We equip assembly halls with overhead tool stations, where fitters work all day with heavy hand tools.
We need an adjustable spring balancer that hangs above the bench and carries the tool, so that the fitter only guides it.

1. Tools weigh 10 to 13 kg. One unit must suit them all. A fitter sets it on site, with the tool hanging on it, using the 13 mm spanner he carries. The setting must be readable and must not drift.
2. The tool moves up and down through at least 1.3 m and stays where it is left. The pull on it may change by 15% at most over the travel.
3. The unit hangs from a closed eye of 10 mm round steel. It must turn freely all round below the eye and must not unhook by itself.
4. Our separate safety chain ends in a quick link of 8 mm wire, which must attach to the body.
5. Each tool has a closed steel ring, 30 mm bore, 4 mm wire.
6. Everything from the eye to the ring must bear ten times the heaviest tool, 1,300 N, without breaking.
7. If the spring breaks, the tool may drop 200 mm at most.
8. Headroom is short and stations stand close together. With the tool drawn up, the unit may be 450 mm high over everything, 220 mm wide and 190 mm deep.
9. One fitter hangs it from a ladder, so it may weigh 4.8 kg at most.
10. It should run 100,000 full strokes at any setting before the spring needs changing.
11. The hanging line wears. A fitter must be able to change it with the unit in place, and nobody may have to handle a loose wound spring.
12. It works indoors, dry, at 5 to 40 °C, with some dust and oil mist.
13. We expect to take 20,000 a year.

---

### What the tool asks of the spring

The heaviest tool pulls with 13 × 9.81 = 128 N. I rate the balancer for 9 to 15 kg (88 to 147 N) and 1.5 m. The margin covers hoses and the strip's tolerance: stiffness goes with thickness cubed, so 2% of thickness is 6% of pull.

Three cases size the parts: 147 N in daily work, 1,470 N hanging still, and a 15 kg tool caught after a spring break.

### Where the layout is decided

The options are sized at 10 to 13 kg and 1.3 m.

| Choice | Option | What it gives | Verdict |
|---|---|---|---|
| Drum | Cylinder, 61 mm rope radius | 98 N × 61 mm is 7.2 spring turns at mid stroke. The stroke adds 3.4, so the pull changes by 47% | Out |
| | Cone | Radius grows with the torque | Taken |
| Spring's place | Inside the drum | Case lobe 76 mm plus 6 mm wall puts the rope at 82 mm. 128 N × 82 mm is 10.5 N m, or 1,370 MPa before the tool is pulled down | Out |
| | In front of the drum | Rope starts at 45 mm, so 5.7 N m there | Taken |
| Setting | Ratchet | To let down, someone holds up to 128 N × 73 mm = 9.3 N m with the pawl out | Out |
| | Worm gear | Holds at every point, both ways | Taken |
| Strip width | 36 mm | 6 × 9,300 / 36 = 1,550 MPa; saves 0.47 kg | Out |
| | 46 mm | 1,210 MPa | Taken, but need 10 asks for more |

### Matching the cone to the spring

The strip is 1.0 × 46 mm and 5.95 m long. By calculation its rate is 2π × 206,000 × 46 × 1³ / (12 × 5,950) = 834 N mm a turn.

The rope's radius starts at 45 mm and grows 8 mm a turn. The pull is exactly level when the preload is 45 / 8 = 5.6 turns, which is 834 / 8 = 104 N, or 10.6 kg. Away from that it drifts. The 1.5 m stroke takes 3.93 turns and ends at 76.5 mm:

| Setting | Preload, turns | Pull at top | Pull at bottom |
|---|---|---|---|
| 9 kg | 4.5 | 83 N | 92 N |
| 12 kg | 6.4 | 119 N | 113 N |
| 15 kg | 8.2 | 152 N | 132 N |

The worst change is 20 N on 147 N, or 13%. Friction in coils, bushes and rope has to hold the remainder.

At 15 kg the bottom torque is 12.13 × 834 = 10.1 N m, and the stress is 6 × 10,100 / 46 = 1,320 MPa. That is high for a spring that cycles, so I treat it as a wear part. Case and lid are riveted round it, and the closed cartridge is changed as one piece.

### A setting that stays and can be read

A single-start worm of module 1.5 turns an 18-tooth wheel cut on the spindle. Its lead angle is atan(1.5 / 20) = 4.3°, so it locks at friction above about 0.07; greased steel has about 0.1. The worm's hexagon takes the 13 mm spanner. From 9 to 15 kg takes (8.2 − 4.5) × 18 = 67 turns, which is slow but light work.

An 11-tooth pinion on the spindle drives 61 teeth inside the dial. Over the range the dial turns 3.7 × 11 / 61 = 0.67 turn, so no reading repeats. That is 240°, or 40° for each of the 6 kg. Seven ticks stand that far apart and carry the figures 9 to 15, 4.6 mm high and upright at the index, because bare ticks would leave the fitter counting.

### Catching the tool when the spring breaks

A broken spring spreads against its case, and that movement works the arrest. A radial pin stands with its head inside the case. The outer coil pushes it out by 4 mm, from 83.5 to 87.5 mm radius. Three stop pins in the housing reach in to 84.8 mm, so the overlap is 2.7 mm.

With stops 120° apart, the rope runs out 2π × 76.5 / 3 = 160 mm at most if the pin is out before the first stop. The catch then absorbs 147 N × 0.16 m = 24 J. I estimate a blow of about 4 kN, still to be tested. A steel bracket on the case holds the pin's outer end, because the 1 mm case wall alone would have to take the blow in bending.

The same pin trips if the setting falls below about 7 kg (estimate), or if an empty rope is let go.

### Rope, guide and drum lock

The rope is 4 mm, 7 × 19, and breaks at about 9 kN. On the drum its centre line bends round about 90 mm at the least, 22 times its own diameter. The groove has 5.5 turns, so about a turn and a half is left on the drum at 1.5 m. The housing's cone runs 2.1 to 2.7 mm off the groove's lips, less than the rope's thickness, and keeps slack rope in its groove.

To change the rope, a spring-loaded pin drops 5.5 mm into one of six holes in the drum's rear face. A plain pin could be pulled with no load on the rope, and the spring would then spin the drum. So the pin is necked from 9.8 to 7.8 mm behind a lip of 1.2 mm, which passes right through the drum's 3.5 mm wall. While the spring pushes, the hole's edge lies in the neck and the lip holds behind it by 1 mm. With the tool on the rope, the fitter moves it a few millimetres until the pin comes free. The rope's swaged stop sits in a slotted lug behind an M10 plug, which is reached through the side window.

### Hanging from one eye

The hook stands 60 mm behind the cover joint, between the spring (centre at 22 mm) and the rope (96 mm). The load still tilts the body, by an estimated 7° at 15 kg, and the guide is wide enough for the rope to run clear: it shifts 58 × tan 7° = 7 mm at the guide's foot, where the slot leaves it 9 mm. The hook has a 23 mm seat, a sprung latch and a swivel shaft. A separate eye of 13 mm bore takes the chain's link.

### Pieces and how they are made

| Pieces | Material | Process and what it asks |
|---|---|---|
| Housing, cover, drum | Aluminium A380 | Die cast, then bored and tapped: draft, walls near 3 mm in the housing |
| Spindle with wheel | 16MnCr5 | Turned, hobbed, case hardened, ground |
| Worm | Steel C45 | Turned, hardened: thread reliefs |
| Pinion, arbor | Sintered steel | Pressed: one outline along the axis |
| Spiral spring | Spring steel | Coiled from strip |
| Spring case, lid, latch | DC01 | Stamped; case and lid drawn with 3 mm punch radii |
| Safety bracket | S355 | Stamped and bent |
| Swivel shaft; safety, stop and lock pins | 23MnB4 | Cold headed; grooves turned |
| Spring pin | C10C | Cold headed |
| Top hook | 42CrMo4 | Forged, drilled, hardened: flat parting, draft |
| Safety and lock springs; latch spring | Stainless 304; 301 | Coiled |
| Dial; handle caps | Acetal; TPE | Injection moulded |
| Buffer; collar | NBR; aluminium 6061-T6 | Moulded; turned |
| Label | PET | Die cut |

Rope with swaged ends, carabiner, bronze bushes, key, lock handle, latch spacer, E-rings, rivets, screws and washers are bought. At 20,000 a year the dies and press tools are well used.

### Order of assembly

1. Put the swivel shaft up through the housing and rivet on the hook with its latch. Fit the lock pin, spring and handle.
2. Fit spindle, drum and key from the front. Bolt the closed spring cartridge to the drum.
3. Bolt on the cover with its bush. Screw in the greased worm and fit its E-ring.
4. Slide collar and buffer over the rope's stop, lead the rope up through the guide and anchor it at the window.
5. Preload against a test weight, then mesh the dial to read that weight. Fit the label, stop pins and set screws.

### Check against the brief

| Need | Verdict |
|---|---|
| 1. 10 to 13 kg | Met: 9 to 15 kg |
| 1. 13 mm spanner | Met with a ring end; an open jaw is to be tested, as the rope guide lies only about 13 mm from the hexagon's axis |
| 1. Readable | Met: seven ticks, 1 kg apart, numbered 9 to 15 |
| 1. No drift | To be tested under vibration |
| 2. 1.3 m | Met: 1.5 m |
| 2. Pull within 15% | Not shown: the spring alone gives 13% at worst, at 15 kg. Friction and the strip's tolerance come on top, so the pull must be measured both up and down |
| 2. Stays where left | To be tested: friction must hold up to 15 N |
| 3. Free turning, latched | It turns all round, as the swivel has 0.3 mm play and no stop; how freely under load is to be tested. The sprung latch keeps the eye in, provided the eye passes the next line |
| 3. 10 mm eye | To be tested: it fits the seat, but the latch swings past it with only about 0.2 mm to spare |
| 4. 8 mm link | Met: 13 mm bore |
| 5. Tool ring | To be tested with the bought carabiner |
| 6. 1,300 N | To be tested; the housing at the swivel's pocket is the weak place |
| 7. 200 mm drop | To be tested: 160 mm if the pin is out in time |
| 8. Size | Met: 396 high, 190 wide, 166 deep (169 with the lock pulled, about 180 when tilted by 7°) |
| 9. 4.8 kg | Missed: 5.35 kg, of which the strip is 2.15 kg. As need 10 asks for more strip, the buyer must say whether he takes the weight |
| 10. 100,000 strokes | Missed: the strip is doubtful at full strokes from about 12 kg up, and below that its life is to be tested. It must be wider, by an amount still to be worked out, and longer in step, or it gets too stiff for cone and dial; each mm of width then adds 2 × 47 = 94 g of strip, a little more in the parts round it, and 1 mm of depth |
| 11. Line change, enclosed spring | Spring enclosed: met. Rope change through the window: to be tested |
| 12. Indoors | To be tested; the body is open at the rope and nothing is sealed |
| 13. 20,000 a year | Met by the processes chosen |

Two more limits stay open. The worm has no end stops, so the spring can be wound past 15 kg until its coils bind; stops must be added. The wheel has no throat, so the worm bears on a small spot of a tooth, and its wear has to be tested; if it wears too fast, the wheel must get a throat.

One other needs a remedy. No stop ends the travel at 1.5 m, so a hard pull can take the last turns off the drum; anchor, wound spring, key and worm gear must then bear 1,300 N, or 1,300 N × 77 mm = 100 N m at the spindle. The wheel's teeth have to be worked out for that, the whole has to be tested, and whichever gives way must be made stronger.

Still open, and not yet in the model that follows:

- End of travel: no release before anchor, wound spring, key and worm gear have borne the 1,300 N.
- Worm: end stops.
- Strip size and weight: no release before the strip is worked out and the buyer answers.

design.py (build123d, millimetres) builds the pieces and their assembly, and ends with product, the parts list, where each made piece names the folder of its shop programs. Part 1 of 2:

FILE: design.py
"""Spring balancer for 9 to 15 kg, with 1.5 m of rope travel."""
from functools import cache
from math import acos, asin, atan, atan2, cos, degrees, hypot, pi, radians, sin, sqrt, tan

from build123d import *


def slope(angle):
    return tan(radians(angle))


def polar(r, angle):
    return Vector(r * cos(radians(angle)), r * sin(radians(angle)))


# Places are counted from the spindle's axis, at the seam of cover and housing; y runs to the rear.
TRAVEL = 1500
DRAFT, CAST_R = 1.5, 0.8
END_PLAY, RUN_PLAY, PRESS, LEAD_IN = 0.3, 0.05, 0.04, 0.5
M5, M5_CLEAR, M5_CORE, WASHER_T, SPRING_WASHER_T, COVER_BOLT_L = 5, 5.5, 4.2, 1, 1.2, 20

# Housing
RIM_R, WALL = 92, 3
KNEE_R, KNEE_Y = 90.5, 56
BACK_R, BACK_Y = 46, 107.5  # the cone lies closer to the drum than the rope is thick, and keeps a slack rope in its groove
MOUTH_R, FLOOR_Y = RIM_R - WALL, BACK_Y - WALL
PAD_RISE = 1.5  # the pads in front of hook boss and guide are drafted toward the cover
LUG_ANGLES, BOLT_R = (30, 150, 270), 94
LUG_TIP_R, LUG_TIP_W, LUG_FLARE, LUG_L = 102.5, 17, 16, 35
EYE_X, EYE_Z, EYE_R, EYE_BORE, EYE_T, EYE_CHAMFER = -12.5, 101.5, 14.5, 13, 11, 2
HOOK_X, HOOK_Y, BOSS_R, BOSS_TOP = 38.5, 60, 18, 97.5
SEAT_Z, SEAT_W, SEAT_ROOM, SEAT_CORNER_R = 89, 22, 31, 8
GUSSET_T, GUSSET_R, GUSSET_X, GUSSET_Z = 3, 83, 14, 5  # the cone is thicker round the foot of the hook boss and down along the window
WINDOW_Y, WINDOW_X, WINDOW_TOP, WINDOW_FLARE, BROW_L = 19, 40, 31, 17, 40
GUIDE_TOP, GUIDE_BOTTOM, GUIDE_X, GUIDE_Y, GUIDE_KNEE_Y, BEAD_R = -28, -58, 95, 45, 58, 3.5
GUIDE_BACK_X, GUIDE_INNER_X, GUIDE_BACK_Y = 48, 27, 110.5  # the rope runs clear when 15 kg tilt the housing by 7 degrees
GUIDE_EDGE, GUIDE_EDGE_CUT = ((39.5, 99, -30), (69.5, 53.5, -55)), 2.5  # where the guide's slot breaks into the cone
BOX_W, BOX_TOP, BOX_BOTTOM, BOX_Y, BOX_SIDE = 48, 19.5, -39.5, 139, 6.5
JOURNAL_BOSS_D, JOURNAL_BOSS_Y = 20, 141
LOCK_Z, LOCK_BOSS_D, LOCK_BORE, LOCK_BORE_Y = 30, 18, 10, 132
LOCK_SLOT_Y, LOCK_NOTCH_Y, LOCK_BOSS_Y, LOCK_TURN = 135, 142, 144, 60

# Cover, label and dial; heights are toward the front
RIM_T, LUG_T, SLOPE_R, CROWN_R, CROWN_H, COVER_WALL = 6, 7.5, 83, 71, 18, 2.5
SPIGOT_H, SPIGOT_PLAY, RIB_H, RIB_ANGLES = 2.5, 0.25, 3.5, (45, 135, 225, 315)
LABEL_R, LABEL_H, LABEL_T, LABEL_BEAD_R = 64, 17.5, 0.2, 66
DIAL_Z, RING_R, RING_H, RECESS_R, RECESS_H = 20, 37, 19, 32, 11.5
DIAL_R, DIAL_T, DIAL_WALL, DIAL_PLAY = 28.5, 6, 2, 0.2
SCALE_R, TICK_L, TICKS, TICK_FIRST, TICK_STEP, TICK_W, TICK_DEPTH = 15, 5, 7, 60, 40, 0.6, 0.3  # from 15 kg at the first tick to 9 kg at the last
FIGURE_R, FIGURE_PITCH, FIRST_KG = 23.6, 3.6, 15
# Strokes of the figures, as middle, width and height, and the strokes that make each figure
STROKES = {"t": (0, 2, 2, 0.5), "m": (0, 0, 2, 0.5), "b": (0, -2, 2, 0.5), "i": (0, 0, 0.6, 4.6), "L": (-1, 0, 0.6, 4.6), "R": (1, 0, 0.6, 4.6),
           "l": (-1, 1, 0.6, 2.6), "r": (1, 1, 0.6, 2.6), "k": (-1, -1, 0.6, 2.6), "j": (1, -1, 0.6, 2.6)}
FIGURES = {"0": "LRtb", "1": "i", "2": "trmkb", "3": "Rtmb", "4": "Rlm", "5": "tlmjb", "9": "Rltmb"}
DIAL_SCREW_HEAD, DIAL_SCREW_SHOULDER, DIAL_SCREW_L = (11, 2.7), (7, 3), 7  # DIN 923 M5, shoulder and thread

# Drum and rope
ROPE_D, GROOVE_R, GROOVE_FLANK = 4, 2.2, 15
EXIT_R, EXIT_Y = 45, 96
CONE_TURNS, GROOVE_PITCH, GROOVE_GROWTH, LIP = 4, 9, 8, 3.4
GROOVE_TURNS, DEAD_LIP, ANCHOR_Y = 5.5, 1.2, 47.5
ANCHOR_R = EXIT_R + CONE_TURNS * GROOVE_GROWTH
# The groove's depth by turns from where the rope leaves; it passes behind the last case bolt and meets the anchor square
GROOVE_WAY = [(0, EXIT_Y), (CONE_TURNS, EXIT_Y - CONE_TURNS * GROOVE_PITCH), (GROOVE_TURNS - 1, 57), (GROOVE_TURNS - 1 / 8, 50.5),
              (GROOVE_TURNS - 1 / 24, ANCHOR_Y + 0.2), (GROOVE_TURNS, ANCHOR_Y)]
DRUM_R, DRUM_Y, FLANGE_Y = 84, 35, 45
DRUM_BACK_Y, DRUM_END_T, DRUM_WALL, DRUM_BORE_R, DRUM_RECESS_Y, HUB_D, HUB_Y = 102, 3.5, 6, 70.3, 46.6, 25, 45.4
DRUM_RIB_Y, DRUM_RIB_ANGLES, LOCK_HOLES, LOCK_HOLE_D = 48, (0, 120, 240), 6, 10.5
ANCHOR_LUG_R, ANCHOR_DEPTH, ANCHOR_PAD, STOP_D, STOP_L = 7, 16, (-38, 55), 8, 8
PLUG_D, PLUG_L, PLUG_CORE, PLUG_THREAD_L = 10, 8, 8.5, 10.5  # M10
CASE_BOLT_R, CASE_BOLT_ANGLES, CASE_BOLT_L = 79, (45, 135, 225, 315), 10
BUSH_BORE, BUSH_D, BUSH_L = 15, 19, 10  # ISO 2795
STROKE_TURNS = (sqrt(EXIT_R**2 + GROOVE_GROWTH * TRAVEL / pi) - EXIT_R) / GROOVE_GROWTH

# Spring cartridge, drawn with 5 turns of preload; 4.5 turns balance 9 kg, 6.4 balance 12 kg and 8.2 balance 15 kg
STRIP_T, STRIP_W = 1, 46
FREE_RADII = {0: 16, 0.03: 22, 0.15: 35, 0.35: 55, 0.6: 78, 1: 86}  # of the unloaded strip, by share of its length
ARBOR_R, TANG_R, TANG_L, END_HOOK_R, END_HOOK_ANGLE = 14.75, 4.8, 1, 5.4, 185
COIL_STEPS = [0] + [1.6] * 4 + [1.15] * 22 + [0.7] * 19  # growth of the radius at each half turn
COIL_RADII = [ARBOR_R + 0.55 + sum(COIL_STEPS[:k + 1]) for k in range(len(COIL_STEPS))]
SPRING_PIN_R = COIL_RADII[0] + 2 * sum(COIL_STEPS[1::2]) + END_HOOK_R
SPRING_PIN_D, SPRING_PIN_END_D = 9.5, 6
CASE_R, CASE_T, CASE_DEPTH, LID_T, LID_DEPTH, PUNCH_R, DIE_R, LOBE_R = 69, 1, 36, 0.6, 11, 3, 3, 8.5
CASE_RIVET_D, CASE_RIVET_R, CASE_RIVET_ANGLES = 3, 77, (60, 120, 240, 300)
CASE_HOLE, SPRING_ROOM = 2 * ARBOR_R + 2, CASE_DEPTH + LID_DEPTH
CASE_Y, ARBOR_L = DRUM_Y - LID_T, HUB_Y + RECESS_H - BUSH_L - 2 * END_PLAY
KEY_W, KEY_L, KEY_Y, KEY_DEPTH, KEY_HUB_DEPTH = 5, 25, 22, 3, 2.3  # DIN 6885

# Fall arrest: below about 7 kg, or broken, the spring spreads and pushes the safety pin out among the stop pins
STOP_PIN_Y, STOP_PIN_D, STOP_PIN_L, STOP_HEAD_D, STOP_HEAD_H = 20, 10, 17.5, 13, 2.5
STOP_GROOVE_D, STOP_GROOVE_W, STOP_GROOVE_Z, SET_SCREW_L = 9, 4.8, BOLT_R - LUG_TIP_R, 8
SAFETY_ANGLE = 0  # a quarter turn before the spring's hook, where the load draws the outer coil away from the wall
SAFETY_NOSE_R, SAFETY_TIP_R, SAFETY_STROKE = 63.5, 83.5, 4
SAFETY_PIN_D, SAFETY_HEAD, SAFETY_HOLE = 7, (10, 1.3), 7.4
BRACKET_R, BRACKET_T, BRACKET_W, BRACKET_FLAT, BRACKET_FOOT_ANGLE, BRACKET_TOE = 82.5, 3, 20, 10, 13, 3.5
# The bracket's legs are tangents to the case and take the blow along their length; its feet follow the case's wall.
CASE_OUTER_R, BRACKET_KNEE = CASE_R + CASE_T, Vector(BRACKET_FLAT, BRACKET_R - 2 * BRACKET_T)
BRACKET_LEG = sqrt(BRACKET_KNEE.length**2 - (CASE_OUTER_R - BRACKET_T) ** 2)
BRACKET_LEAN = degrees(asin(BRACKET_LEG / BRACKET_KNEE.length) + atan(BRACKET_KNEE.X / BRACKET_KNEE.Y))

# Spindle and worm, both hardened and packed with grease: the lead angle of 4.3 degrees locks itself
WORM_MODULE, WHEEL_TEETH, WORM_PITCH_D, WORM_Y = 1.5, 18, 20, 123
WORM_LEAD, LEAD_ANGLE = pi * WORM_MODULE, degrees(atan(WORM_MODULE / WORM_PITCH_D))
WORM_Z = -(WORM_PITCH_D + WORM_MODULE * WHEEL_TEETH) / 2
WHEEL_W, COLLAR_D, TAIL_D, TAIL_CENTRE = 16, 21, 12, 3
DIAL_MODULE, PINION_TEETH, RING_TEETH, PINION_SHIFT = 0.8, 11, 61, 0.4
PINION_Y, PINION_W, PINION_BORE, NOSE_FLAT, BOND_LINE = -14, 4, 4.4, 1.7, 0.06
WORM_BORE, WORM_TIP_BORE, WORM_PLAY, WORM_NECK_D, WORM_THREAD_L, WORM_CHAMFER = 23.5, 8, 0.15, 16, 22, 3.5
WORM_SEAT_X, WORM_HEX_X, WORM_END_X, SPANNER = -18, 26, 41, 13
WORM_HEX_AF = SPANNER - WORM_PLAY
WORM_ROOT_R = WORM_PITCH_D / 2 - 1.2 * WORM_MODULE
WORM_ROOT_W = WORM_LEAD / 2 - 2.4 * WORM_MODULE * slope(20) + 0.1
THRUST_T, E_RING_GROOVE, E_RING_T, E_RING_SLOT = 1.6, 6, 0.7, 0.75  # ISO 7089 and DIN 6799
E_RING_X = -BOX_W / 2 - END_PLAY

# Drum lock
LOCK_PIN_Y, LOCK_HEAD_L, LOCK_GUIDE_D, LOCK_STEM_D, HANDLE_D, HANDLE_L = 103.5, 11, 7.2, 6, 2.5, 35
LOCK_LIP, LOCK_NECK_D, LOCK_NECK_L = 1.2, 7.8, 5  # while the spring pushes, the hole's edge lies in the neck and the lip holds the pin
CAP_D, CAP_L, CAP_GRIP, CAP_SQUEEZE = 5.5, 7, 5, 0.3
HANDLE_Y = LOCK_NOTCH_Y + HANDLE_D / 2
LOCK_LIFT, LOCK_DROP = LOCK_BOSS_Y - LOCK_NOTCH_Y + 0.8, LOCK_NOTCH_Y - LOCK_SLOT_Y

# Coil springs: wire, outside diameter, active coils, free and fitted length
SAFETY_SPRING = (0.5, 9, 3, 14, BRACKET_R - BRACKET_T - CASE_OUTER_R - E_RING_T)
LOCK_SPRING = (0.8, 9.3, 7, 31, LOCK_BORE_Y - LOCK_PIN_Y - LOCK_HEAD_L)

# Top hook; heights are from the foot of its shank
HOOK_SWIVEL, HOOK_Z = 30, BOSS_TOP + 1
SHANK_D, SHANK_H, SHANK_CROWN = 23, 24, 2
HOOK_CENTRE, HOOK_SEAT_R = 61.5, 11.5
# Sections of neck and tip: x and y of the inner edge and of the outer, thickness, and how much thinner the back is
HOOK_NECK = [(-5, 22, 10.5, 22, 13, 1), (-4, 31, 11, 29, 13, 1), (-1.5, 41, 13.5, 36, 13, 1), (4, 48.5, 22, 42.5, 13, 1)]
HOOK_TIP = [(-12.5, 58.5, -22, 61.5, 9.5, 0.2), (-17.5, 52, -23.5, 57.5, 8, 0), (-25, 48, -27, 55, 7, 0)]
# Sections of the bow between them: angle and outer radius in place of the edges
HOOK_BOW = [(-20, 30, 13, 1), (10, 29.5, 13, 1), (40, 28.5, 13, 1), (70, 27, 13, 1), (100, 25.5, 12.5, 1), (130, 23.5, 12, 0.8), (160, 22, 11, 0.5)]
SWIVEL_D, SWIVEL_HEAD, SWIVEL_DEPTH, SWIVEL_PLAY = 12, (20, 4), 17, 0.3
SWIVEL_L = HOOK_Z - SEAT_Z + SWIVEL_DEPTH
HOOK_RIVET_D, HOOK_RIVET_Z, HOOK_RIVET_GRIP = 5, 8, 21
PIVOT, PIVOT_LUG_R, PIVOT_LUG_FRONT, PIVOT_LUG_BACK, LATCH_RIVET_D = (-10, 31.5), 4.5, 0.8, -3, 4
LATCH_T, LATCH_W, LATCH_L, LATCH_PIVOT_H, LATCH_ANGLE, LATCH_SWING = 1, 18, 32, 7.5, 78.6, 38  # it shuts over an eye or shackle of up to 10 mm
PIVOT_BOSS_H, LATCH_RIVET_GRIP = LATCH_W / 2 - LATCH_T - 0.3, LATCH_W + 0.4
LATCH_CHEEK = [(LATCH_L, 3, 1), (26, 11, 15), (26, 24, 3), (-8, 9, 5), (-3, 2.5, 1)]  # along, high, corner radius
LATCH_WIRE, LATCH_COIL_R, LATCH_COIL_PITCH, LATCH_COILS, LATCH_PRELOAD = 1, 3.3, 1.05, 5, 42  # 60 N mm when shut
LATCH_SPACER = (LATCH_RIVET_D + 0.2, 5, 7)  # bore, outside and length; it carries the coil and backs the cheek
LATCH_LEGS = ((5.5, 155), (14, 90))  # length and heading
LATCH_WRAP = 360 * LATCH_COILS + LATCH_LEGS[0][1] - LATCH_LEGS[1][1]

# Rope end and carabiner
BUFFER_D, BUFFER_L, COLLAR_OD, COLLAR_L = 35, 36, 27, 20
COLLAR_Z = GUIDE_BOTTOM - BUFFER_L
ROPE_HOLE = STOP_D + 0.5  # buffer and collar slide over the rope's stop
FERRULE_D, FERRULE_L, FERRULE_ROOM, COLLAR_WEB, BUFFER_WEB = 12, 14, 14, 4, 12
CARABINER_TURN, CARABINER_Z, CARABINER_WIRE = 32, -138.5, 6.5
CARABINER_EYE_R, CARABINER_BOW_R, CARABINER_SPAN = 10.5, 17, 51
EYE_LOOP_R, THIMBLE_R = 6.7, 3.1
EYE_LOOP_Z = CARABINER_Z + CARABINER_EYE_R - CARABINER_WIRE / 2 + EYE_LOOP_R - THIMBLE_R
NECK = Vector(9, -6.5)
BOW_LEAN = degrees(asin(CARABINER_BOW_R / hypot(NECK.X, CARABINER_SPAN + NECK.Y)) - atan2(NECK.X, CARABINER_SPAN + NECK.Y))
GATE = Plane((-NECK.X, NECK.Y), x_dir=polar(1, -BOW_LEAN), z_dir=polar(1, -90 - BOW_LEAN))
GATE_L, SLEEVE_D, SLEEVE_L, SLEEVE_AT, SLEEVE_TURNS = 29, 12, 16, 15.5, 6
SLEEVE_THREAD_L = GATE_L - SLEEVE_AT - 1
AXIS_H = -CARABINER_Z + CARABINER_SPAN + CARABINER_BOW_R + CARABINER_WIRE / 2

UP = (Align.CENTER, Align.CENTER, Align.MIN)
DOWN = (Align.CENTER, Align.CENTER, Align.MAX)


def across(y):
    """The plane at depth y, seen from the front: its x is x, its y is z."""
    return Plane.XZ.offset(-y)


def rounded(corners):
    """A polygon from (x, y) or (x, y, corner radius)."""
    with BuildSketch(mode=Mode.PRIVATE) as outline:
        Polygon(*[c[:2] for c in corners], align=None)
        for x, y, r in [c for c in corners if len(c) == 3]:
            fillet(outline.vertices().sort_by_distance((x, y, 0))[0], r)
    face = outline.face()
    return face if face.normal_at().Z > 0 else -face


def revolved(corners, axis=Axis.Z):
    """A round body from its section, as (radius, place along the axis)."""
    with BuildPart(mode=Mode.PRIVATE) as body:
        with BuildSketch(Plane.XZ if axis == Axis.Z else Plane.XY):
            add(rounded(corners))
        revolve(axis=axis)
    return body.part


def prism(corners, plane, length, taper=0):
    """A polygon on a plane, drawn out along the plane's normal."""
    with BuildPart(mode=Mode.PRIVATE) as body:
        with BuildSketch(plane):
            add(rounded(corners))
        extrude(amount=length, taper=taper)
    return body.part


def peg(d, y0, y1, x=0, z=0, taper=0):
    """A round peg from depth y0 to y1 that narrows by its draft."""
    return Pos(x, 0, z) * revolved([(0, y0), (d / 2, y0), (d / 2 - abs(y1 - y0) * slope(taper), y1), (0, y1)], Axis.Y)


def drilled(at, way, d, depth):
    """The room that a twist drill leaves."""
    return Plane(at, z_dir=way) * revolved([(0, 0), (d / 2, 0), (d / 2, depth), (0, depth + 0.3 * d)])


def gear(module, teeth, shift, backlash, root_r, tip_r):
    """Involute teeth of 20 degrees, the first on +x."""
    base_r = module * teeth / 2 * cos(radians(20))
    involute = lambda a: tan(a) - a
    at_base = (pi / 2 + 2 * shift * slope(20) - backlash / module) / teeth + involute(radians(20))
    start_r = max(root_r, base_r)
    radii = [start_r + (tip_r - start_r) * (k / 4) ** 1.5 for k in range(5)]
    flank = [(r, degrees(at_base - involute(acos(base_r / r)))) for r in radii]
    foot, step = flank[0][1], 360 / teeth
    with BuildSketch(mode=Mode.PRIVATE) as outline:
        with BuildLine():
            for middle in [k * step for k in range(teeth)]:
                for side in (-1, 1):
                    Spline([polar(r, middle + side * a) for r, a in flank])
                    if root_r < start_r:
                        Line(polar(root_r, middle + side * foot), polar(start_r, middle + side * foot))
                CenterArc((0, 0), tip_r, middle - flank[-1][1], 2 * flank[-1][1])
                CenterArc((0, 0), root_r, middle + foot, step - 2 * foot)
        make_face()
    return outline.face()


def lug_outline(root_r):
    root_w = LUG_TIP_W / 2 + (LUG_TIP_R - root_r) * slope(LUG_FLARE)
    return [(root_r, -root_w), (LUG_TIP_R, -LUG_TIP_W / 2, 3), (LUG_TIP_R, LUG_TIP_W / 2, 3), (root_r, root_w)]


def guide_outline(inset=0):
    """The rope guide from above, or the slot in it."""
    slant = inset * (sqrt(2) - 1)
    return [(69.5 + inset, GUIDE_Y + inset), (GUIDE_X - 0.4 - inset, GUIDE_Y + inset), (GUIDE_X - inset, GUIDE_KNEE_Y - slant),
            (GUIDE_BACK_X - slant, GUIDE_BACK_Y - inset), (GUIDE_INNER_X + 1.8 * inset, GUIDE_BACK_Y - inset)]


def guide_relief():
    """Cuts the knife edge between the guide's slot and the cone back to a blunt lip."""
    rear, front = map(Vector, GUIDE_EDGE)
    along, cut = front - rear, GUIDE_EDGE_CUT
    edge = Plane(rear, x_dir=(-along.Y, along.X, 0), z_dir=along)
    return prism([(0.3, -cut), (1.3, cut), (-WALL, cut), (-WALL, -cut)], edge, along.length) & peg(2 * MOUTH_R - 1, 0, BACK_Y, taper=DRAFT)


@cache
def housing_room():
    """The inside of the housing, with the pockets for worm gear and lock pin."""
    pocket_w = BOX_W / 2 - BOX_SIDE
    with BuildPart(mode=Mode.PRIVATE) as room:
        add(revolved([(0, 0), (MOUTH_R + 0.5, 0), (MOUTH_R, 0.7), (KNEE_R - WALL, KNEE_Y - 1, 4), (BACK_R - 1.5, FLOOR_Y, 2), (0, FLOOR_Y)], Axis.Y))
        with BuildPart() as pocket:
            low, high = BOX_BOTTOM + WALL, BOX_TOP - WALL
            add(prism([(-pocket_w, low, 3), (pocket_w, low, 3), (pocket_w, high, 10), (-pocket_w, high, 10)], across(FLOOR_Y), FLOOR_Y - BOX_Y + WALL, DRAFT))
            add(peg(JOURNAL_BOSS_D, BOX_Y, WORM_Y + WHEEL_W / 2 + END_PLAY, taper=3), mode=Mode.SUBTRACT)
            fillet(pocket.edges().group_by(Axis.Y)[-1], CAST_R)
        add(peg(LOCK_BORE - 0.6, FLOOR_Y, LOCK_BORE_Y - 0.5, z=LOCK_Z, taper=1.5))
        add(guide_relief())
    return room.part


def window():
    """The opening at the rope's side, which widens toward the rear."""
    with BuildPart(mode=Mode.PRIVATE) as opening:
        fall = slope(1)
        with BuildSketch(Plane.YZ.offset(WINDOW_X)):
            add(rounded([(WINDOW_Y, GUIDE_TOP, 2), (BOX_Y, GUIDE_TOP - (BOX_Y - WINDOW_Y) * fall), (BOX_Y, WINDOW_TOP + WINDOW_FLARE + 1.5),
                         (KNEE_Y, WINDOW_TOP + WINDOW_FLARE), (BROW_L, WINDOW_TOP + 0.5), (WINDOW_Y, WINDOW_TOP, 2)]))
        extrude(amount=LUG_TIP_R)
    return opening.part


def boss_tongue():
    """The room in front of the hook boss, into which the die's core reaches back."""
    half = BOSS_R + 0.5 + HOOK_Y * slope(DRAFT)
    return prism([(HOOK_X - half, 45), (HOOK_X + half, 45), (HOOK_X + half, 140), (HOOK_X - half, 140)], across(0), -HOOK_Y, DRAFT)


def boss_gusset():
    """A thicker patch of the cone, which leads the hook's load round the swivel's pocket and the window into the back wall."""
    rise = (KNEE_R - BACK_R) / (BACK_Y - KNEE_Y)
    foot_r = BACK_R + GUSSET_T * hypot(1, rise)
    cone = revolved([(0, KNEE_Y), (KNEE_R - 1.5, KNEE_Y), (GUSSET_R, BACK_Y - (GUSSET_R - foot_r) / rise, 6), (foot_r, BACK_Y, 3), (0, BACK_Y)], Axis.Y)
    return cone & prism([(GUSSET_X, GUSSET_Z), (RIM_R, GUSSET_Z), (RIM_R, BOSS_TOP), (GUSSET_X, BOSS_TOP)], across(KNEE_Y), KNEE_Y - BACK_Y - 1, 3)


@cache
def housing_casting():
    """The housing as it leaves the die; its axis is y."""
    with BuildPart(mode=Mode.PRIVATE) as housing:
        add(revolved([(0, 0), (RIM_R, 0), (KNEE_R, KNEE_Y, 6), (BACK_R, BACK_Y, 3), (0, BACK_Y)], Axis.Y))
        # Hook boss on its pad
        pad = revolved([(0, 0), (RIM_R + 0.2, 0), (RIM_R + 0.2 + PAD_RISE, HOOK_Y), (0, HOOK_Y)], Axis.Y)
        add(pad & boss_tongue())
        add(Pos(HOOK_X, HOOK_Y) * revolved([(0, 30), (BOSS_R, 30), (BOSS_R, BOSS_TOP - 0.7, 5), (1, BOSS_TOP), (0, BOSS_TOP)]))
        add(boss_gusset())
        # Rope guide on its pad, with a bead along each edge
        add(pad & prism([(0, GUIDE_BOTTOM), (GUIDE_X, GUIDE_BOTTOM), (GUIDE_X, GUIDE_TOP), (0, GUIDE_TOP)], across(0), -GUIDE_Y - 1))
        outline = guide_outline()
        add(prism([outline[0], (*outline[1], 1.5), (*outline[2], 3), *outline[3:]], Plane.XY.offset(GUIDE_TOP), GUIDE_BOTTOM - GUIDE_TOP, 1))
        knee, back = Vector(outline[2]) - (2, 1), Vector(outline[3]) - (-2, 5)
        for z in (GUIDE_BOTTOM + BEAD_R + 0.5, GUIDE_TOP - BEAD_R - 1):
            length = (back - knee).length
            add(Plane(knee + (0, 0, z), z_dir=back - knee) * revolved([(0, -3), (BEAD_R, -3, 3), (BEAD_R, length, 3), (0, length)]))
        # Worm box and lock boss
        add(prism([(-BOX_W / 2, BOX_BOTTOM, 8), (BOX_W / 2, BOX_BOTTOM, 8), (BOX_W / 2, BOX_TOP, 14), (-BOX_W / 2, BOX_TOP, 14)],
                  across(BACK_Y), BACK_Y - BOX_Y, 1))
        add(peg(JOURNAL_BOSS_D, BOX_Y, JOURNAL_BOSS_Y, taper=5))
        add(peg(LOCK_BOSS_D + 1, BACK_Y, LOCK_BOSS_Y, z=LOCK_Z, taper=1))
        add(prism([(-6, BOX_TOP - 2), (6, BOX_TOP - 2), (6, LOCK_Z), (-6, LOCK_Z)], across(BACK_Y), BACK_Y - LOCK_BORE_Y, 1))
        add(peg(LOCK_BORE, LOCK_BOSS_Y, LOCK_SLOT_Y, z=LOCK_Z, taper=3), mode=Mode.SUBTRACT)
        for angle, floor in ((0, LOCK_SLOT_Y), (-LOCK_TURN, LOCK_NOTCH_Y)):
            with BuildSketch(across(floor)):
                with Locations((0, LOCK_Z)):
                    Rectangle(LOCK_BOSS_D + 2, HANDLE_D + 0.7, rotation=angle)
            extrude(amount=floor - LOCK_BOSS_Y, taper=-2, mode=Mode.SUBTRACT)
        add(window(), mode=Mode.SUBTRACT)
        add(swivel_pocket(), mode=Mode.SUBTRACT)
        # A round brow over the window
        brow_z = WINDOW_TOP + BEAD_R - 0.5
        add(Pos(sqrt((RIM_R - 0.5) ** 2 - brow_z**2), 0, brow_z) * revolved([(0, 0), (BEAD_R + 0.7, 0), (BEAD_R, BROW_L + 1, 3), (0, BROW_L + 1)], Axis.Y))
        # Lugs and safety eye
        for angle in LUG_ANGLES:
            add(Rot(0, -angle, 0) * housing_lug())
        with BuildPart():
            with BuildSketch(across(0)):
                with BuildLine():
                    arc = CenterArc((EYE_X, EYE_Z), EYE_R, 10, 160)
                    Polyline(arc @ 1, arc @ 1 + arc % 1 * 22, arc @ 0 - arc % 0 * 22, arc @ 0)
                make_face()
            extrude(amount=-EYE_T, taper=DRAFT)
        add(eye_hole(), mode=Mode.SUBTRACT)
        add(housing_room(), mode=Mode.SUBTRACT)
        for pin in lug_cores(0, LUG_L / 2) + lug_cores(LUG_L, LUG_L / 2):
            add(pin, mode=Mode.SUBTRACT)
        add(guide_slot(), mode=Mode.SUBTRACT)
    return housing.part


def housing_lug():
    with BuildPart(mode=Mode.PRIVATE) as lug:
        add(prism(lug_outline(MOUTH_R - 3), Plane.XY, LUG_L, 1))
        fillet(lug.edges().group_by(Axis.Z)[-1], 2)
    return Rot(-90, 0, 0) * lug.part


def lug_cores(y0, y1):
    return [Rot(0, -angle, 0) * peg(M5_CORE - 0.2, y0, y1, x=BOLT_R, taper=1.5) for angle in LUG_ANGLES]


def swivel_pocket():
    """The swivel's head lies in a pocket that opens to the rear"""
    left, right, low = HOOK_X - SEAT_W / 2, HOOK_X + SEAT_W / 2, SEAT_Z - SEAT_ROOM
    return prism([(left, low, SEAT_CORNER_R), (right, low, SEAT_CORNER_R), (right, SEAT_Z, 1), (left, SEAT_Z, 1)], across(HOOK_Y - SEAT_W / 2), -50, -0.6)


def eye_hole():
    r = EYE_BORE / 2
    return Pos(EYE_X, 0, EYE_Z) * revolved([(0, 0), (r + EYE_CHAMFER, 0), (r, EYE_CHAMFER), (r + 0.3, EYE_T - EYE_CHAMFER),
                                           (r + EYE_CHAMFER, EYE_T), (0, EYE_T)], Axis.Y)


def guide_slot():
    return prism([(*c, 2) for c in guide_outline(WALL + 0.5)], Plane.XY.offset(GUIDE_BOTTOM), GUIDE_TOP - GUIDE_BOTTOM, 1)


def make_housing():
    with BuildPart() as housing:
        add(housing_casting())
        holes = [peg(TAIL_D, WORM_Y, JOURNAL_BOSS_Y), peg(LOCK_BORE, FLOOR_Y, LOCK_BORE_Y, z=LOCK_Z),
                 peg(LOCK_STEM_D + 0.2, LOCK_BORE_Y, LOCK_BOSS_Y, z=LOCK_Z),
                 Plane.YZ.offset(WORM_SEAT_X) * Pos(WORM_Y, WORM_Z) * revolved([(0, -BOX_W), (WORM_TIP_BORE / 2, -BOX_W), (WORM_TIP_BORE / 2, 0),
                                                                               (WORM_BORE / 2, 0), (WORM_BORE / 2, BOX_W), (0, BOX_W)]),
                 drilled((HOOK_X, HOOK_Y, BOSS_TOP), (0, 0, -1), SWIVEL_D + SWIVEL_PLAY, BOSS_TOP - SEAT_Z)]
        for angle in LUG_ANGLES:
            holes += [Rot(0, -angle, 0) * peg(M5, 0, LUG_L, x=BOLT_R),
                      Rot(0, -angle, 0) * drilled((LUG_TIP_R, STOP_PIN_Y, 0), (-1, 0, 0), STOP_PIN_D + 0.2, STOP_PIN_L)]
        for hole in holes:
            add(hole, mode=Mode.SUBTRACT)
    return housing.part


@cache
def cover_casting():
    """The cover as it leaves the die; z points to the front."""
    under, floor, spigot_r = LABEL_H - COVER_WALL, RECESS_H - COVER_WALL, MOUTH_R - SPIGOT_PLAY
    with BuildPart(mode=Mode.PRIVATE) as cover:
        add(revolved([(0, under), (CROWN_R - 0.5, under, 2), (spigot_r - 3, 1, 1.5), (spigot_r - 2.8, -SPIGOT_H), (spigot_r - 0.1, -SPIGOT_H),
                      (spigot_r, 0, 0.5), (RIM_R, 0), (RIM_R - 0.3, RIM_T, 1.2), (SLOPE_R, RIM_T, 1), (CROWN_R, CROWN_H, 3),
                      (LABEL_BEAD_R + 1.5, CROWN_H), (LABEL_BEAD_R + 0.8, RING_H, 0.5), (LABEL_BEAD_R - 0.8, RING_H, 0.5),
                      (LABEL_BEAD_R - 1.5, LABEL_H), (0, LABEL_H)]))
        for angle in LUG_ANGLES:
            add(Rot(0, 0, angle) * (prism(lug_outline(SLOPE_R - 4), Plane.XY, LUG_T, 1) - revolved([(0, 0), (spigot_r - 1, 0), (CROWN_R + 1, under), (0, under)])))
            add(Pos(polar(BOLT_R, angle)) * revolved([(0, 0), (M5 / 2 - 0.3, 0), (M5 / 2, LUG_T), (0, LUG_T)]), mode=Mode.SUBTRACT)
        # Ribs
        rib = [(3, under + 0.5), (3, under), (1.3, under, CAST_R), (1, under - RIB_H, 0.6)]
        for angle in RIB_ANGLES:
            add(Rot(0, 0, angle) * prism(rib + [(-x, *rest) for x, *rest in reversed(rib)], Plane.YZ.offset(10), CROWN_R - 9))
        # Dial recess in its ring, and the bosses behind it
        with Locations((0, DIAL_Z)):
            add(revolved([(0, floor), (RECESS_R + 2, floor, 2), (RECESS_R + 2.6, under, CAST_R), (RING_R, under), (RING_R - 0.2, RING_H, 1), (0, RING_H)]))
            add(revolved([(0, RECESS_H - DIAL_SCREW_L), (M5, RECESS_H - DIAL_SCREW_L), (M5 + 0.2, floor, CAST_R), (M5 + 1.1, floor), (0, RECESS_H)]))
        boss_r = BUSH_D / 2 + 3
        add(revolved([(0, RECESS_H - BUSH_L), (boss_r, RECESS_H - BUSH_L), (boss_r + 0.2, floor, CAST_R), (boss_r + 1.1, floor), (boss_r + 1.4, under), (0, under)]))
        with Locations((0, DIAL_Z)):
            add(revolved([(0, RECESS_H), (RECESS_R - 0.6, RECESS_H, 0.8), (RECESS_R, RING_H), (0, RING_H)]), mode=Mode.SUBTRACT)
        # The index that the dial is read against
        with Locations((0, DIAL_Z - (RING_R + RECESS_R) / 2, RING_H)):
            Box(1, RING_R - RECESS_R + 1, 2 * TICK_DEPTH, mode=Mode.SUBTRACT)
        mouth = RECESS_H - BUSH_L
        add(revolved([(0, mouth), (BUSH_D / 2 + LEAD_IN, mouth), (BUSH_D / 2 - 0.4, mouth + LEAD_IN + 0.4), (BUSH_D / 2 - 0.7, RECESS_H), (0, RECESS_H)]),
            mode=Mode.SUBTRACT)
    return cover.part


def make_cover():
    with BuildPart() as cover:
        add(cover_casting())
        with Locations((0, 0, RECESS_H)):
            Cylinder(BUSH_D / 2, BUSH_L, align=DOWN, mode=Mode.SUBTRACT)
        with Locations((0, DIAL_Z)):
            Hole(M5 / 2)
        with PolarLocations(BOLT_R, len(LUG_ANGLES), LUG_ANGLES[0]):
            Hole(M5_CLEAR / 2)
    return cover.part


def make_label():
    with BuildPart() as label:
        with BuildSketch():
            Circle(LABEL_R)
            with Locations((0, DIAL_Z)):
                Circle(RING_R + 0.3, mode=Mode.SUBTRACT)
        extrude(amount=LABEL_T)
    return label.part


def figure_strokes(number, angle):
    """Place and size of each stroke of a number on the dial, upright where it meets the index."""
    digits, strokes = str(number), []
    for k, digit in enumerate(digits):
        middle = Rot(0, 0, angle) * Pos(FIGURE_R, 0) * Rot(0, 0, 90) * Pos(FIGURE_PITCH * (k - (len(digits) - 1) / 2), 0)
        for x, y, width, height in [STROKES[s] for s in FIGURES[digit]]:
            strokes.append((middle * Pos(x, y), width, height))
    return strokes


def make_dial():
    head_r, seat = DIAL_SCREW_HEAD[0] / 2 + 0.5, DIAL_SCREW_SHOULDER[1] - 2 * DIAL_PLAY
    bore_r, pitch_r, under = DIAL_SCREW_SHOULDER[0] / 2 + 0.1, DIAL_MODULE * RING_TEETH / 2, DIAL_T - DIAL_WALL
    with BuildPart() as dial:
        add(revolved([(0, 0), (DIAL_R, 0), (DIAL_R - 0.15, DIAL_T, 0.6), (0, DIAL_T)]))
        # Inside teeth
        with BuildSketch():
            add(gear(DIAL_MODULE, RING_TEETH, PINION_SHIFT, -0.2, pitch_r - 0.5 * DIAL_MODULE, pitch_r + (1.25 + PINION_SHIFT) * DIAL_MODULE), rotation=90)
        extrude(amount=under, mode=Mode.SUBTRACT)
        add(revolved([(0, 0), (bore_r + DIAL_WALL, 0), (bore_r + DIAL_WALL, seat - DIAL_WALL), (head_r + DIAL_WALL, seat - DIAL_WALL),
                      (head_r + DIAL_WALL, under), (0, under)]))
        add(revolved([(0, 0), (bore_r, 0), (bore_r, seat), (head_r, seat), (head_r + 0.1, DIAL_T - TICK_DEPTH), (head_r + 1.5, DIAL_T - TICK_DEPTH),
                      (head_r + 1.5, DIAL_T), (0, DIAL_T)]), mode=Mode.SUBTRACT)
        with BuildSketch(Plane.XY.offset(DIAL_T)):
            with BuildLine(mode=Mode.PRIVATE) as scale_line:
                CenterArc((0, 0), SCALE_R, TICK_FIRST, (TICKS - 1) * TICK_STEP)
            SlotArc(scale_line.wire(), TICK_W)
            with PolarLocations(SCALE_R + TICK_L / 2, TICKS, TICK_FIRST, TICKS * TICK_STEP):
                Rectangle(TICK_L, TICK_W - 0.1)
            for k in range(TICKS):
                for place, width, height in figure_strokes(FIRST_KG - k, TICK_FIRST + k * TICK_STEP):
                    with Locations(place):
                        Rectangle(width, height)
        extrude(amount=-TICK_DEPTH, mode=Mode.SUBTRACT)
    return dial.part


def rope_radius(y):
    return EXIT_R + (EXIT_Y - y) * GROOVE_GROWTH / GROOVE_PITCH


def cone_depth(r):
    return EXIT_Y - (r - EXIT_R) * GROOVE_PITCH / GROOVE_GROWTH


def on_groove(section, turns, outward=0):
    """A section in the plane through the axis, so many turns along the groove from where the rope leaves."""
    (t0, y0), (t1, y1) = next(pair for pair in zip(GROOVE_WAY, GROOVE_WAY[1:]) if turns <= pair[1][0])
    r, y = min(EXIT_R + turns * GROOVE_GROWTH, ANCHOR_R), y0 + (y1 - y0) * (turns - t0) / (t1 - t0)
    return Rot(0, -360 * turns, 0) * Pos(r + outward, y) * section


def along_groove(section, outward=0):
    """The section carried along the spiral, half a turn at a time."""
    return [Solid.make_loft([on_groove(section, half / 2 + k / 24, outward).outer_wire() for k in range(13)]) for half in range(round(2 * GROOVE_TURNS))]


def groove_section(r):
    """A round floor between two flanks; the edge of the low rear lip is broken."""
    foot = polar(r, 90 + GROOVE_FLANK)
    top, lip = foot + polar(9, GROOVE_FLANK), foot + polar(1.3, GROOVE_FLANK)
    with BuildSketch(mode=Mode.PRIVATE) as section:
        with BuildLine():
            ThreePointArc(foot, (-r, 0), (foot.X, -foot.Y))
            Polyline(foot, lip, lip + polar(1.5, 60), top, (top.X, -top.Y), (foot.X, -foot.Y))
        make_face()
    return section.face()


@cache
def drum_room():
    """The hollow of the drum, round its hub, ribs and bosses."""
    end_y, rim_r = DRUM_BACK_Y - DRUM_END_T, DRUM_R - 4
    with BuildPart(mode=Mode.PRIVATE) as room:
        add(revolved([(0, DRUM_Y), (DRUM_BORE_R + 0.4, DRUM_Y), (DRUM_BORE_R, cone_depth(DRUM_BORE_R + DRUM_WALL)), (rope_radius(end_y) - DRUM_WALL, end_y, 2),
                      (HUB_D / 2 + (end_y - HUB_Y) * slope(1), end_y, 2), (HUB_D / 2, HUB_Y), (0, HUB_Y)], Axis.Y), rotation=(0, 20, 0))
        rib = prism([(DRUM_RIB_Y, -1), (end_y, -2), (end_y, 2), (DRUM_RIB_Y, 1)], Plane.YZ, DRUM_R)
        for angle in DRUM_RIB_ANGLES:
            add(Rot(0, -angle, 0) * rib, mode=Mode.SUBTRACT)
        flanks = [f for f in room.faces().filter_by(GeomType.PLANE) if abs(f.normal_at().Y) < 0.1]
        fillet([e for f in flanks for e in f.edges() if e.center().Y > DRUM_RIB_Y + 0.1], CAST_R)
        # The flange's recess takes the lid's lobe and rivets; it is shallower over the anchor
        with BuildPart():
            add(revolved([(DRUM_BORE_R - 2, DRUM_Y), (rim_r + 0.3, DRUM_Y), (rim_r, DRUM_RECESS_Y, 4), (DRUM_BORE_R - 2, DRUM_RECESS_Y)], Axis.Y))
            low, high = ANCHOR_PAD
            add(prism([(-DRUM_R, low), (0, low), (0, high), (-DRUM_R, high)], across(ANCHOR_Y - ANCHOR_LUG_R - 0.5), -10, -2), mode=Mode.SUBTRACT)
            for angle in CASE_BOLT_ANGLES:
                add(Rot(0, -angle, 0) * peg(2 * M5, DRUM_Y, DRUM_RECESS_Y, x=CASE_BOLT_R, taper=-2), mode=Mode.SUBTRACT)
    return room.part


@cache
def drum_outside():
    """The grooved cone; its axis is y."""
    land_r, anchor = ANCHOR_R + DEAD_LIP, Pos(-ANCHOR_R, ANCHOR_Y)
    with BuildPart(mode=Mode.PRIVATE) as drum:
        add(revolved([(0, DRUM_Y), (DRUM_R, DRUM_Y), (DRUM_R, FLANGE_Y), (land_r, FLANGE_Y + DRUM_R - land_r), (land_r, cone_depth(land_r - LIP)),
                      (rope_radius(DRUM_BACK_Y) + LIP, DRUM_BACK_Y), (0, DRUM_BACK_Y)], Axis.Y).rotate(Axis.Y, 50))
        add(anchor * revolved([(0, 5), (ANCHOR_LUG_R - 0.3, 5), (ANCHOR_LUG_R - 0.1, 0), (ANCHOR_LUG_R - 0.4, -ANCHOR_DEPTH), (0, -ANCHOR_DEPTH)]))
        groove = groove_section(GROOVE_R)
        for half_turn in along_groove(groove):
            add(half_turn, mode=Mode.SUBTRACT)
        loft([on_groove(groove, 0), Pos(0, 0, -35) * on_groove(groove_section(GROOVE_R + 0.7), 0)], mode=Mode.SUBTRACT)
        # The groove ends in a lug: the rope is laid in through a side slot, its stop is drawn up to the seat, and a plug follows
        add(anchor * revolved([(0, 0), (PLUG_CORE / 2 - 0.7, 0), (PLUG_CORE / 2 - 0.3, -ANCHOR_DEPTH), (PLUG_D / 2 + 0.3, -ANCHOR_DEPTH),
                               (PLUG_D / 2 + 1, -45), (0, -45)]), mode=Mode.SUBTRACT)
        add(anchor * prism([(-GROOVE_R, 0), (-GROOVE_R - 0.8, -45), (GROOVE_R + 0.8, -45), (GROOVE_R, 0)], Plane.YZ, -10), mode=Mode.SUBTRACT)
    return drum.part


def drum_cores():
    """The cored bore with a lead-in for each bush, the holes for the case bolts and those for the lock pin."""
    r, mouth_r, cone = BUSH_D / 2 - 0.25, BUSH_D / 2 + LEAD_IN, LEAD_IN + 0.25
    bore = revolved([(0, HUB_Y), (mouth_r, HUB_Y), (r, HUB_Y + cone), (r - 0.5, (HUB_Y + DRUM_BACK_Y) / 2), (r, DRUM_BACK_Y - cone), (mouth_r, DRUM_BACK_Y),
                     (0, DRUM_BACK_Y)], Axis.Y)
    hole = peg(LOCK_HOLE_D + 0.4, DRUM_BACK_Y, DRUM_BACK_Y - DRUM_END_T, z=LOCK_Z, taper=3)
    bolt = peg(M5_CORE - 0.2, DRUM_Y, DRUM_Y + CASE_BOLT_L, x=CASE_BOLT_R, taper=1.5)
    return bore, [Rot(0, -a, 0) * bolt for a in CASE_BOLT_ANGLES], [Rot(0, 360 * k / LOCK_HOLES, 0) * hole for k in range(LOCK_HOLES)]


def make_drum():
    with BuildPart() as drum:
        add(drum_outside())
        bore, _, lock_holes = drum_cores()
        for hollow in (drum_room(), bore, *lock_holes):
            add(hollow, mode=Mode.SUBTRACT)
        add(peg(BUSH_D, HUB_Y, DRUM_BACK_Y), mode=Mode.SUBTRACT)
        for angle in CASE_BOLT_ANGLES:
            add(Rot(0, -angle, 0) * drilled((CASE_BOLT_R, DRUM_Y, 0), (0, 1, 0), M5_CORE, CASE_BOLT_L), mode=Mode.SUBTRACT)
            add(Rot(0, -angle, 0) * peg(M5, DRUM_Y, DRUM_Y + CASE_BOLT_L - 1.5, x=CASE_BOLT_R), mode=Mode.SUBTRACT)
        add(drilled((-ANCHOR_R, ANCHOR_Y, -ANCHOR_DEPTH), (0, 0, 1), PLUG_CORE, ANCHOR_DEPTH), mode=Mode.SUBTRACT)
        with Locations((-ANCHOR_R, ANCHOR_Y, -ANCHOR_DEPTH)):
            Cylinder(PLUG_D / 2, PLUG_THREAD_L, align=UP, mode=Mode.SUBTRACT)
    return drum.part


def make_rope():
    """The rope as it lies on the drum, with its swaged stop."""
    with BuildPart() as rope:
        with BuildSketch(mode=Mode.PRIVATE) as section:
            Circle(ROPE_D / 2)
        add(along_groove(section.face(), 0.03 + ROPE_D / 2 - GROOVE_R))
        with Locations((-ANCHOR_R, ANCHOR_Y)):
            add(revolved([(0, 0.9), (GROOVE_R + 0.5, 0.9), (STOP_D / 2, 0.1), (STOP_D / 2, -STOP_L), (0, -STOP_L)]))
    return rope.part


def make_spindle():
    """Its axis is z, counted as the depth; the keyway lies toward +x."""
    wheel_r = WORM_MODULE * WHEEL_TEETH / 2
    twist = degrees(WHEEL_W * slope(LEAD_ANGLE) / wheel_r)
    with BuildPart() as spindle:
        add(revolved(spindle_section()))
        wheel = gear(WORM_MODULE, WHEEL_TEETH, 0, 0.15, wheel_r - 1.25 * WORM_MODULE, wheel_r + WORM_MODULE)
        add(Pos(0, 0, WORM_Y - WHEEL_W / 2) * Rot(0, 0, -twist / 2) * Solid.extrude_linear_with_rotation(wheel, (0, 0, 0), (0, 0, WHEEL_W), twist))
        with BuildSketch(Plane.YZ.offset(BUSH_BORE / 2 - KEY_DEPTH)):
            with Locations((0, KEY_Y)):
                SlotOverall(KEY_L, KEY_W, rotation=90)
        extrude(amount=KEY_W, mode=Mode.SUBTRACT)
        # A flat on the nose drives the pinion
        with Locations((NOSE_FLAT, 0, PINION_Y)):
            Box(PINION_BORE, PINION_BORE, PINION_W, align=(Align.MIN, Align.CENTER, Align.MIN), mode=Mode.SUBTRACT)
    return spindle.part


def spindle_section():
    nose_r, r, tail_r = PINION_BORE / 2 - BOND_LINE, (BUSH_BORE - RUN_PLAY) / 2, (TAIL_D - RUN_PLAY) / 2
    shoulder, collar, wheel_end = PINION_Y + PINION_W, DRUM_BACK_Y + END_PLAY, WORM_Y + WHEEL_W / 2
    return [(0, PINION_Y), (nose_r - 0.3, PINION_Y), (nose_r, PINION_Y + 0.3), (nose_r, shoulder), (r - 0.5, shoulder), (r, shoulder + 0.5), (r, collar),
            (COLLAR_D / 2, collar), (COLLAR_D / 2, wheel_end), (tail_r, wheel_end), (tail_r, JOURNAL_BOSS_Y - 0.5), (tail_r - 0.5, JOURNAL_BOSS_Y),
            (TAIL_CENTRE * slope(30), JOURNAL_BOSS_Y), (0, JOURNAL_BOSS_Y - TAIL_CENTRE)]


def pinion_outline():
    r = DIAL_MODULE * (PINION_TEETH / 2 + PINION_SHIFT)
    with BuildSketch(mode=Mode.PRIVATE) as outline:
        add(gear(DIAL_MODULE, PINION_TEETH, PINION_SHIFT, 0.1, r - 1.25 * DIAL_MODULE, r + DIAL_MODULE))
        with BuildSketch(mode=Mode.SUBTRACT):
            Circle(PINION_BORE / 2)
            split(bisect_by=Plane.YZ.offset(NOSE_FLAT + BOND_LINE), keep=Keep.BOTTOM)
    return outline.face()


def make_pinion():
    with BuildPart() as pinion:
        extrude(pinion_outline(), PINION_W, dir=(0, 0, 1))
    return pinion.part


def worm_section():
    """The worm's blank, from its tip to its head."""
    tip_r, neck_r, outer_r = (WORM_TIP_BORE - WORM_PLAY) / 2, WORM_NECK_D / 2, WORM_PITCH_D / 2 + WORM_MODULE
    journal_r, head_r, half = (WORM_BORE - WORM_PLAY) / 2, WORM_HEX_AF / sqrt(3), WORM_THREAD_L / 2
    end, ring, shoulder, journal = E_RING_X - 3, E_RING_X - E_RING_SLOT, WORM_SEAT_X + THRUST_T, BOX_W / 2 - BOX_SIDE
    return [(0, end), (tip_r - 0.5, end), (tip_r, end + 0.5), (tip_r, ring), (E_RING_GROOVE / 2, ring), (E_RING_GROOVE / 2, E_RING_X), (tip_r, E_RING_X),
            (tip_r, shoulder), (neck_r, shoulder), (neck_r, -half), (outer_r, WORM_CHAMFER - half), (outer_r, half - WORM_CHAMFER), (neck_r, half),
            (neck_r, journal), (journal_r, journal), (journal_r, WORM_HEX_X - 0.5), (journal_r - 0.5, WORM_HEX_X), (head_r, WORM_HEX_X), (head_r, WORM_END_X - 1),
            (head_r - 1, WORM_END_X), (0, WORM_END_X)]


def make_worm():
    depth = 2.2 * WORM_MODULE + 0.3
    foot, lip = WORM_ROOT_W / 2, WORM_ROOT_W / 2 + depth * slope(20)
    with BuildPart() as worm:
        add(revolved(worm_section()))
        section = Plane.XZ * rounded([(WORM_ROOT_R, -foot), (WORM_ROOT_R + depth, -lip), (WORM_ROOT_R + depth, lip), (WORM_ROOT_R, foot)])
        turn = Solid.sweep(section, Wire([Edge.make_helix(WORM_LEAD, WORM_LEAD, WORM_ROOT_R)]), is_frenet=True)
        for k in range(-3, 3):
            add(Pos(0, 0, k * WORM_LEAD) * Rot(0, 0, 90) * turn, mode=Mode.SUBTRACT)
        # Hexagon for a 13 mm spanner, ISO 272
        with BuildSketch(Plane.XY.offset(WORM_HEX_X)):
            Circle(WORM_BORE / 2)
            RegularPolygon(WORM_HEX_AF / 2, 6, major_radius=False, mode=Mode.SUBTRACT)
        extrude(amount=WORM_END_X - WORM_HEX_X, mode=Mode.SUBTRACT)
    return worm.part

def make_spiral_spring():
    """From the tang in the arbor, clockwise out to the hook round the pin in the case."""
    with BuildPart() as spring:
        with BuildLine() as line:
            run = Line((TANG_R, TANG_R + TANG_L - COIL_RADII[0]), (TANG_R, TANG_R - COIL_RADII[0]))
            for radius, angle in [(TANG_R, -90), *[(r, -180) for r in COIL_RADII], (END_HOOK_R, END_HOOK_ANGLE)]:
                run = JernArc(run @ 1, run % 1, radius, angle)
        with BuildSketch(Plane.XZ.offset(COIL_RADII[0] - TANG_R - TANG_L)):
            with Locations((TANG_R, STRIP_W / 2)):
                Rectangle(STRIP_T, STRIP_W)
        sweep(path=line.wire())
    return spring.part


def arbor_outline():
    tang_x, tang_y = TANG_R - STRIP_T / 2, TANG_R - COIL_RADII[0]
    with BuildSketch(mode=Mode.PRIVATE) as outline:
        Circle(ARBOR_R)
        # The slot's edge follows the bend of the spring's tang
        with BuildSketch(mode=Mode.SUBTRACT):
            add(rounded([(-1, -ARBOR_R - 1), (tang_x + 2.5, -ARBOR_R - 1), (tang_x + 2.5, tang_y + TANG_L + 0.8, 0.6), (tang_x, tang_y + TANG_L + 0.8, 0.6),
                         (tang_x, tang_y - tang_x, tang_x - 0.01), (-1, tang_y - tang_x)]))
        Circle(BUSH_BORE / 2 + RUN_PLAY, mode=Mode.SUBTRACT)
        RectangleRounded(KEY_W + 0.1, BUSH_BORE / 2 + KEY_HUB_DEPTH, 0.25, align=(Align.CENTER, Align.MIN), mode=Mode.SUBTRACT)
    return outline.face()


def make_arbor():
    with BuildPart() as arbor:
        extrude(arbor_outline(), ARBOR_L)
    return arbor.part


def cup_form(depth, t, grow):
    """The inside of the drawn case or lid (grow = 0) or its outside (grow = t), on a plate."""
    lean = degrees(asin((CASE_R - LOBE_R) / SPRING_PIN_R))
    with BuildPart(mode=Mode.PRIVATE) as form:
        with BuildSketch():
            with BuildLine():
                drum = CenterArc((0, 0), CASE_R + grow, -lean, 180 + 2 * lean)
                lobe = CenterArc((0, -SPRING_PIN_R), LOBE_R + grow, 180 + lean, 180 - 2 * lean)
                Line(drum @ 1, lobe @ 0)
                Line(lobe @ 1, drum @ 0)
            make_face()
        extrude(amount=depth + grow)
        fillet(form.edges().group_by(Axis.Z)[-1], PUNCH_R + grow)
        with Locations((0, 0, grow)):
            Cylinder(DRUM_R + 40, 10, align=DOWN)
        fillet([e for e in form.edges().filter_by_position(Axis.Z, grow - 0.01, grow + 0.01) if e.length < 2 * pi * DRUM_R], DIE_R + t - grow)
    return form.part


def cartridge_holes():
    """Diameter and place of the holes that case and lid share."""
    return [(CASE_HOLE, Vector()), (SPRING_PIN_END_D + 0.3, Vector(0, -SPRING_PIN_R)), *[(M5_CLEAR, polar(CASE_BOLT_R, a)) for a in CASE_BOLT_ANGLES],
            *[(CASE_RIVET_D + 0.2, polar(CASE_RIVET_R, a)) for a in CASE_RIVET_ANGLES]]


def flanged_cup(depth, t):
    with BuildPart(mode=Mode.PRIVATE) as cup:
        add(cup_form(depth, t, t))
        add(cup_form(depth, t, 0), mode=Mode.SUBTRACT)
        Cylinder(DRUM_R, 2 * depth, align=UP, mode=Mode.INTERSECT)
        for d, place in cartridge_holes():
            with Locations(place):
                Hole(d / 2)
    return cup.part


def make_spring_case():
    with BuildPart() as case:
        add(flanged_cup(CASE_DEPTH, CASE_T))
        add(drilled(polar(CASE_R - 2, SAFETY_ANGLE) + (0, 0, CASE_Y - STOP_PIN_Y), polar(1, SAFETY_ANGLE), SAFETY_HOLE, 5), mode=Mode.SUBTRACT)
    return case.part


def make_case_lid():
    return flanged_cup(LID_DEPTH, LID_T)


def spring_pin_section():
    end_r, r = SPRING_PIN_END_D / 2, SPRING_PIN_D / 2
    return [(0, -2), (end_r, -2), (end_r, 0), (r, 0), (r, SPRING_ROOM - 0.1), (end_r, SPRING_ROOM - 0.1), (end_r, SPRING_ROOM + 2), (0, SPRING_ROOM + 2)]


def make_spring_pin():
    return revolved(spring_pin_section())
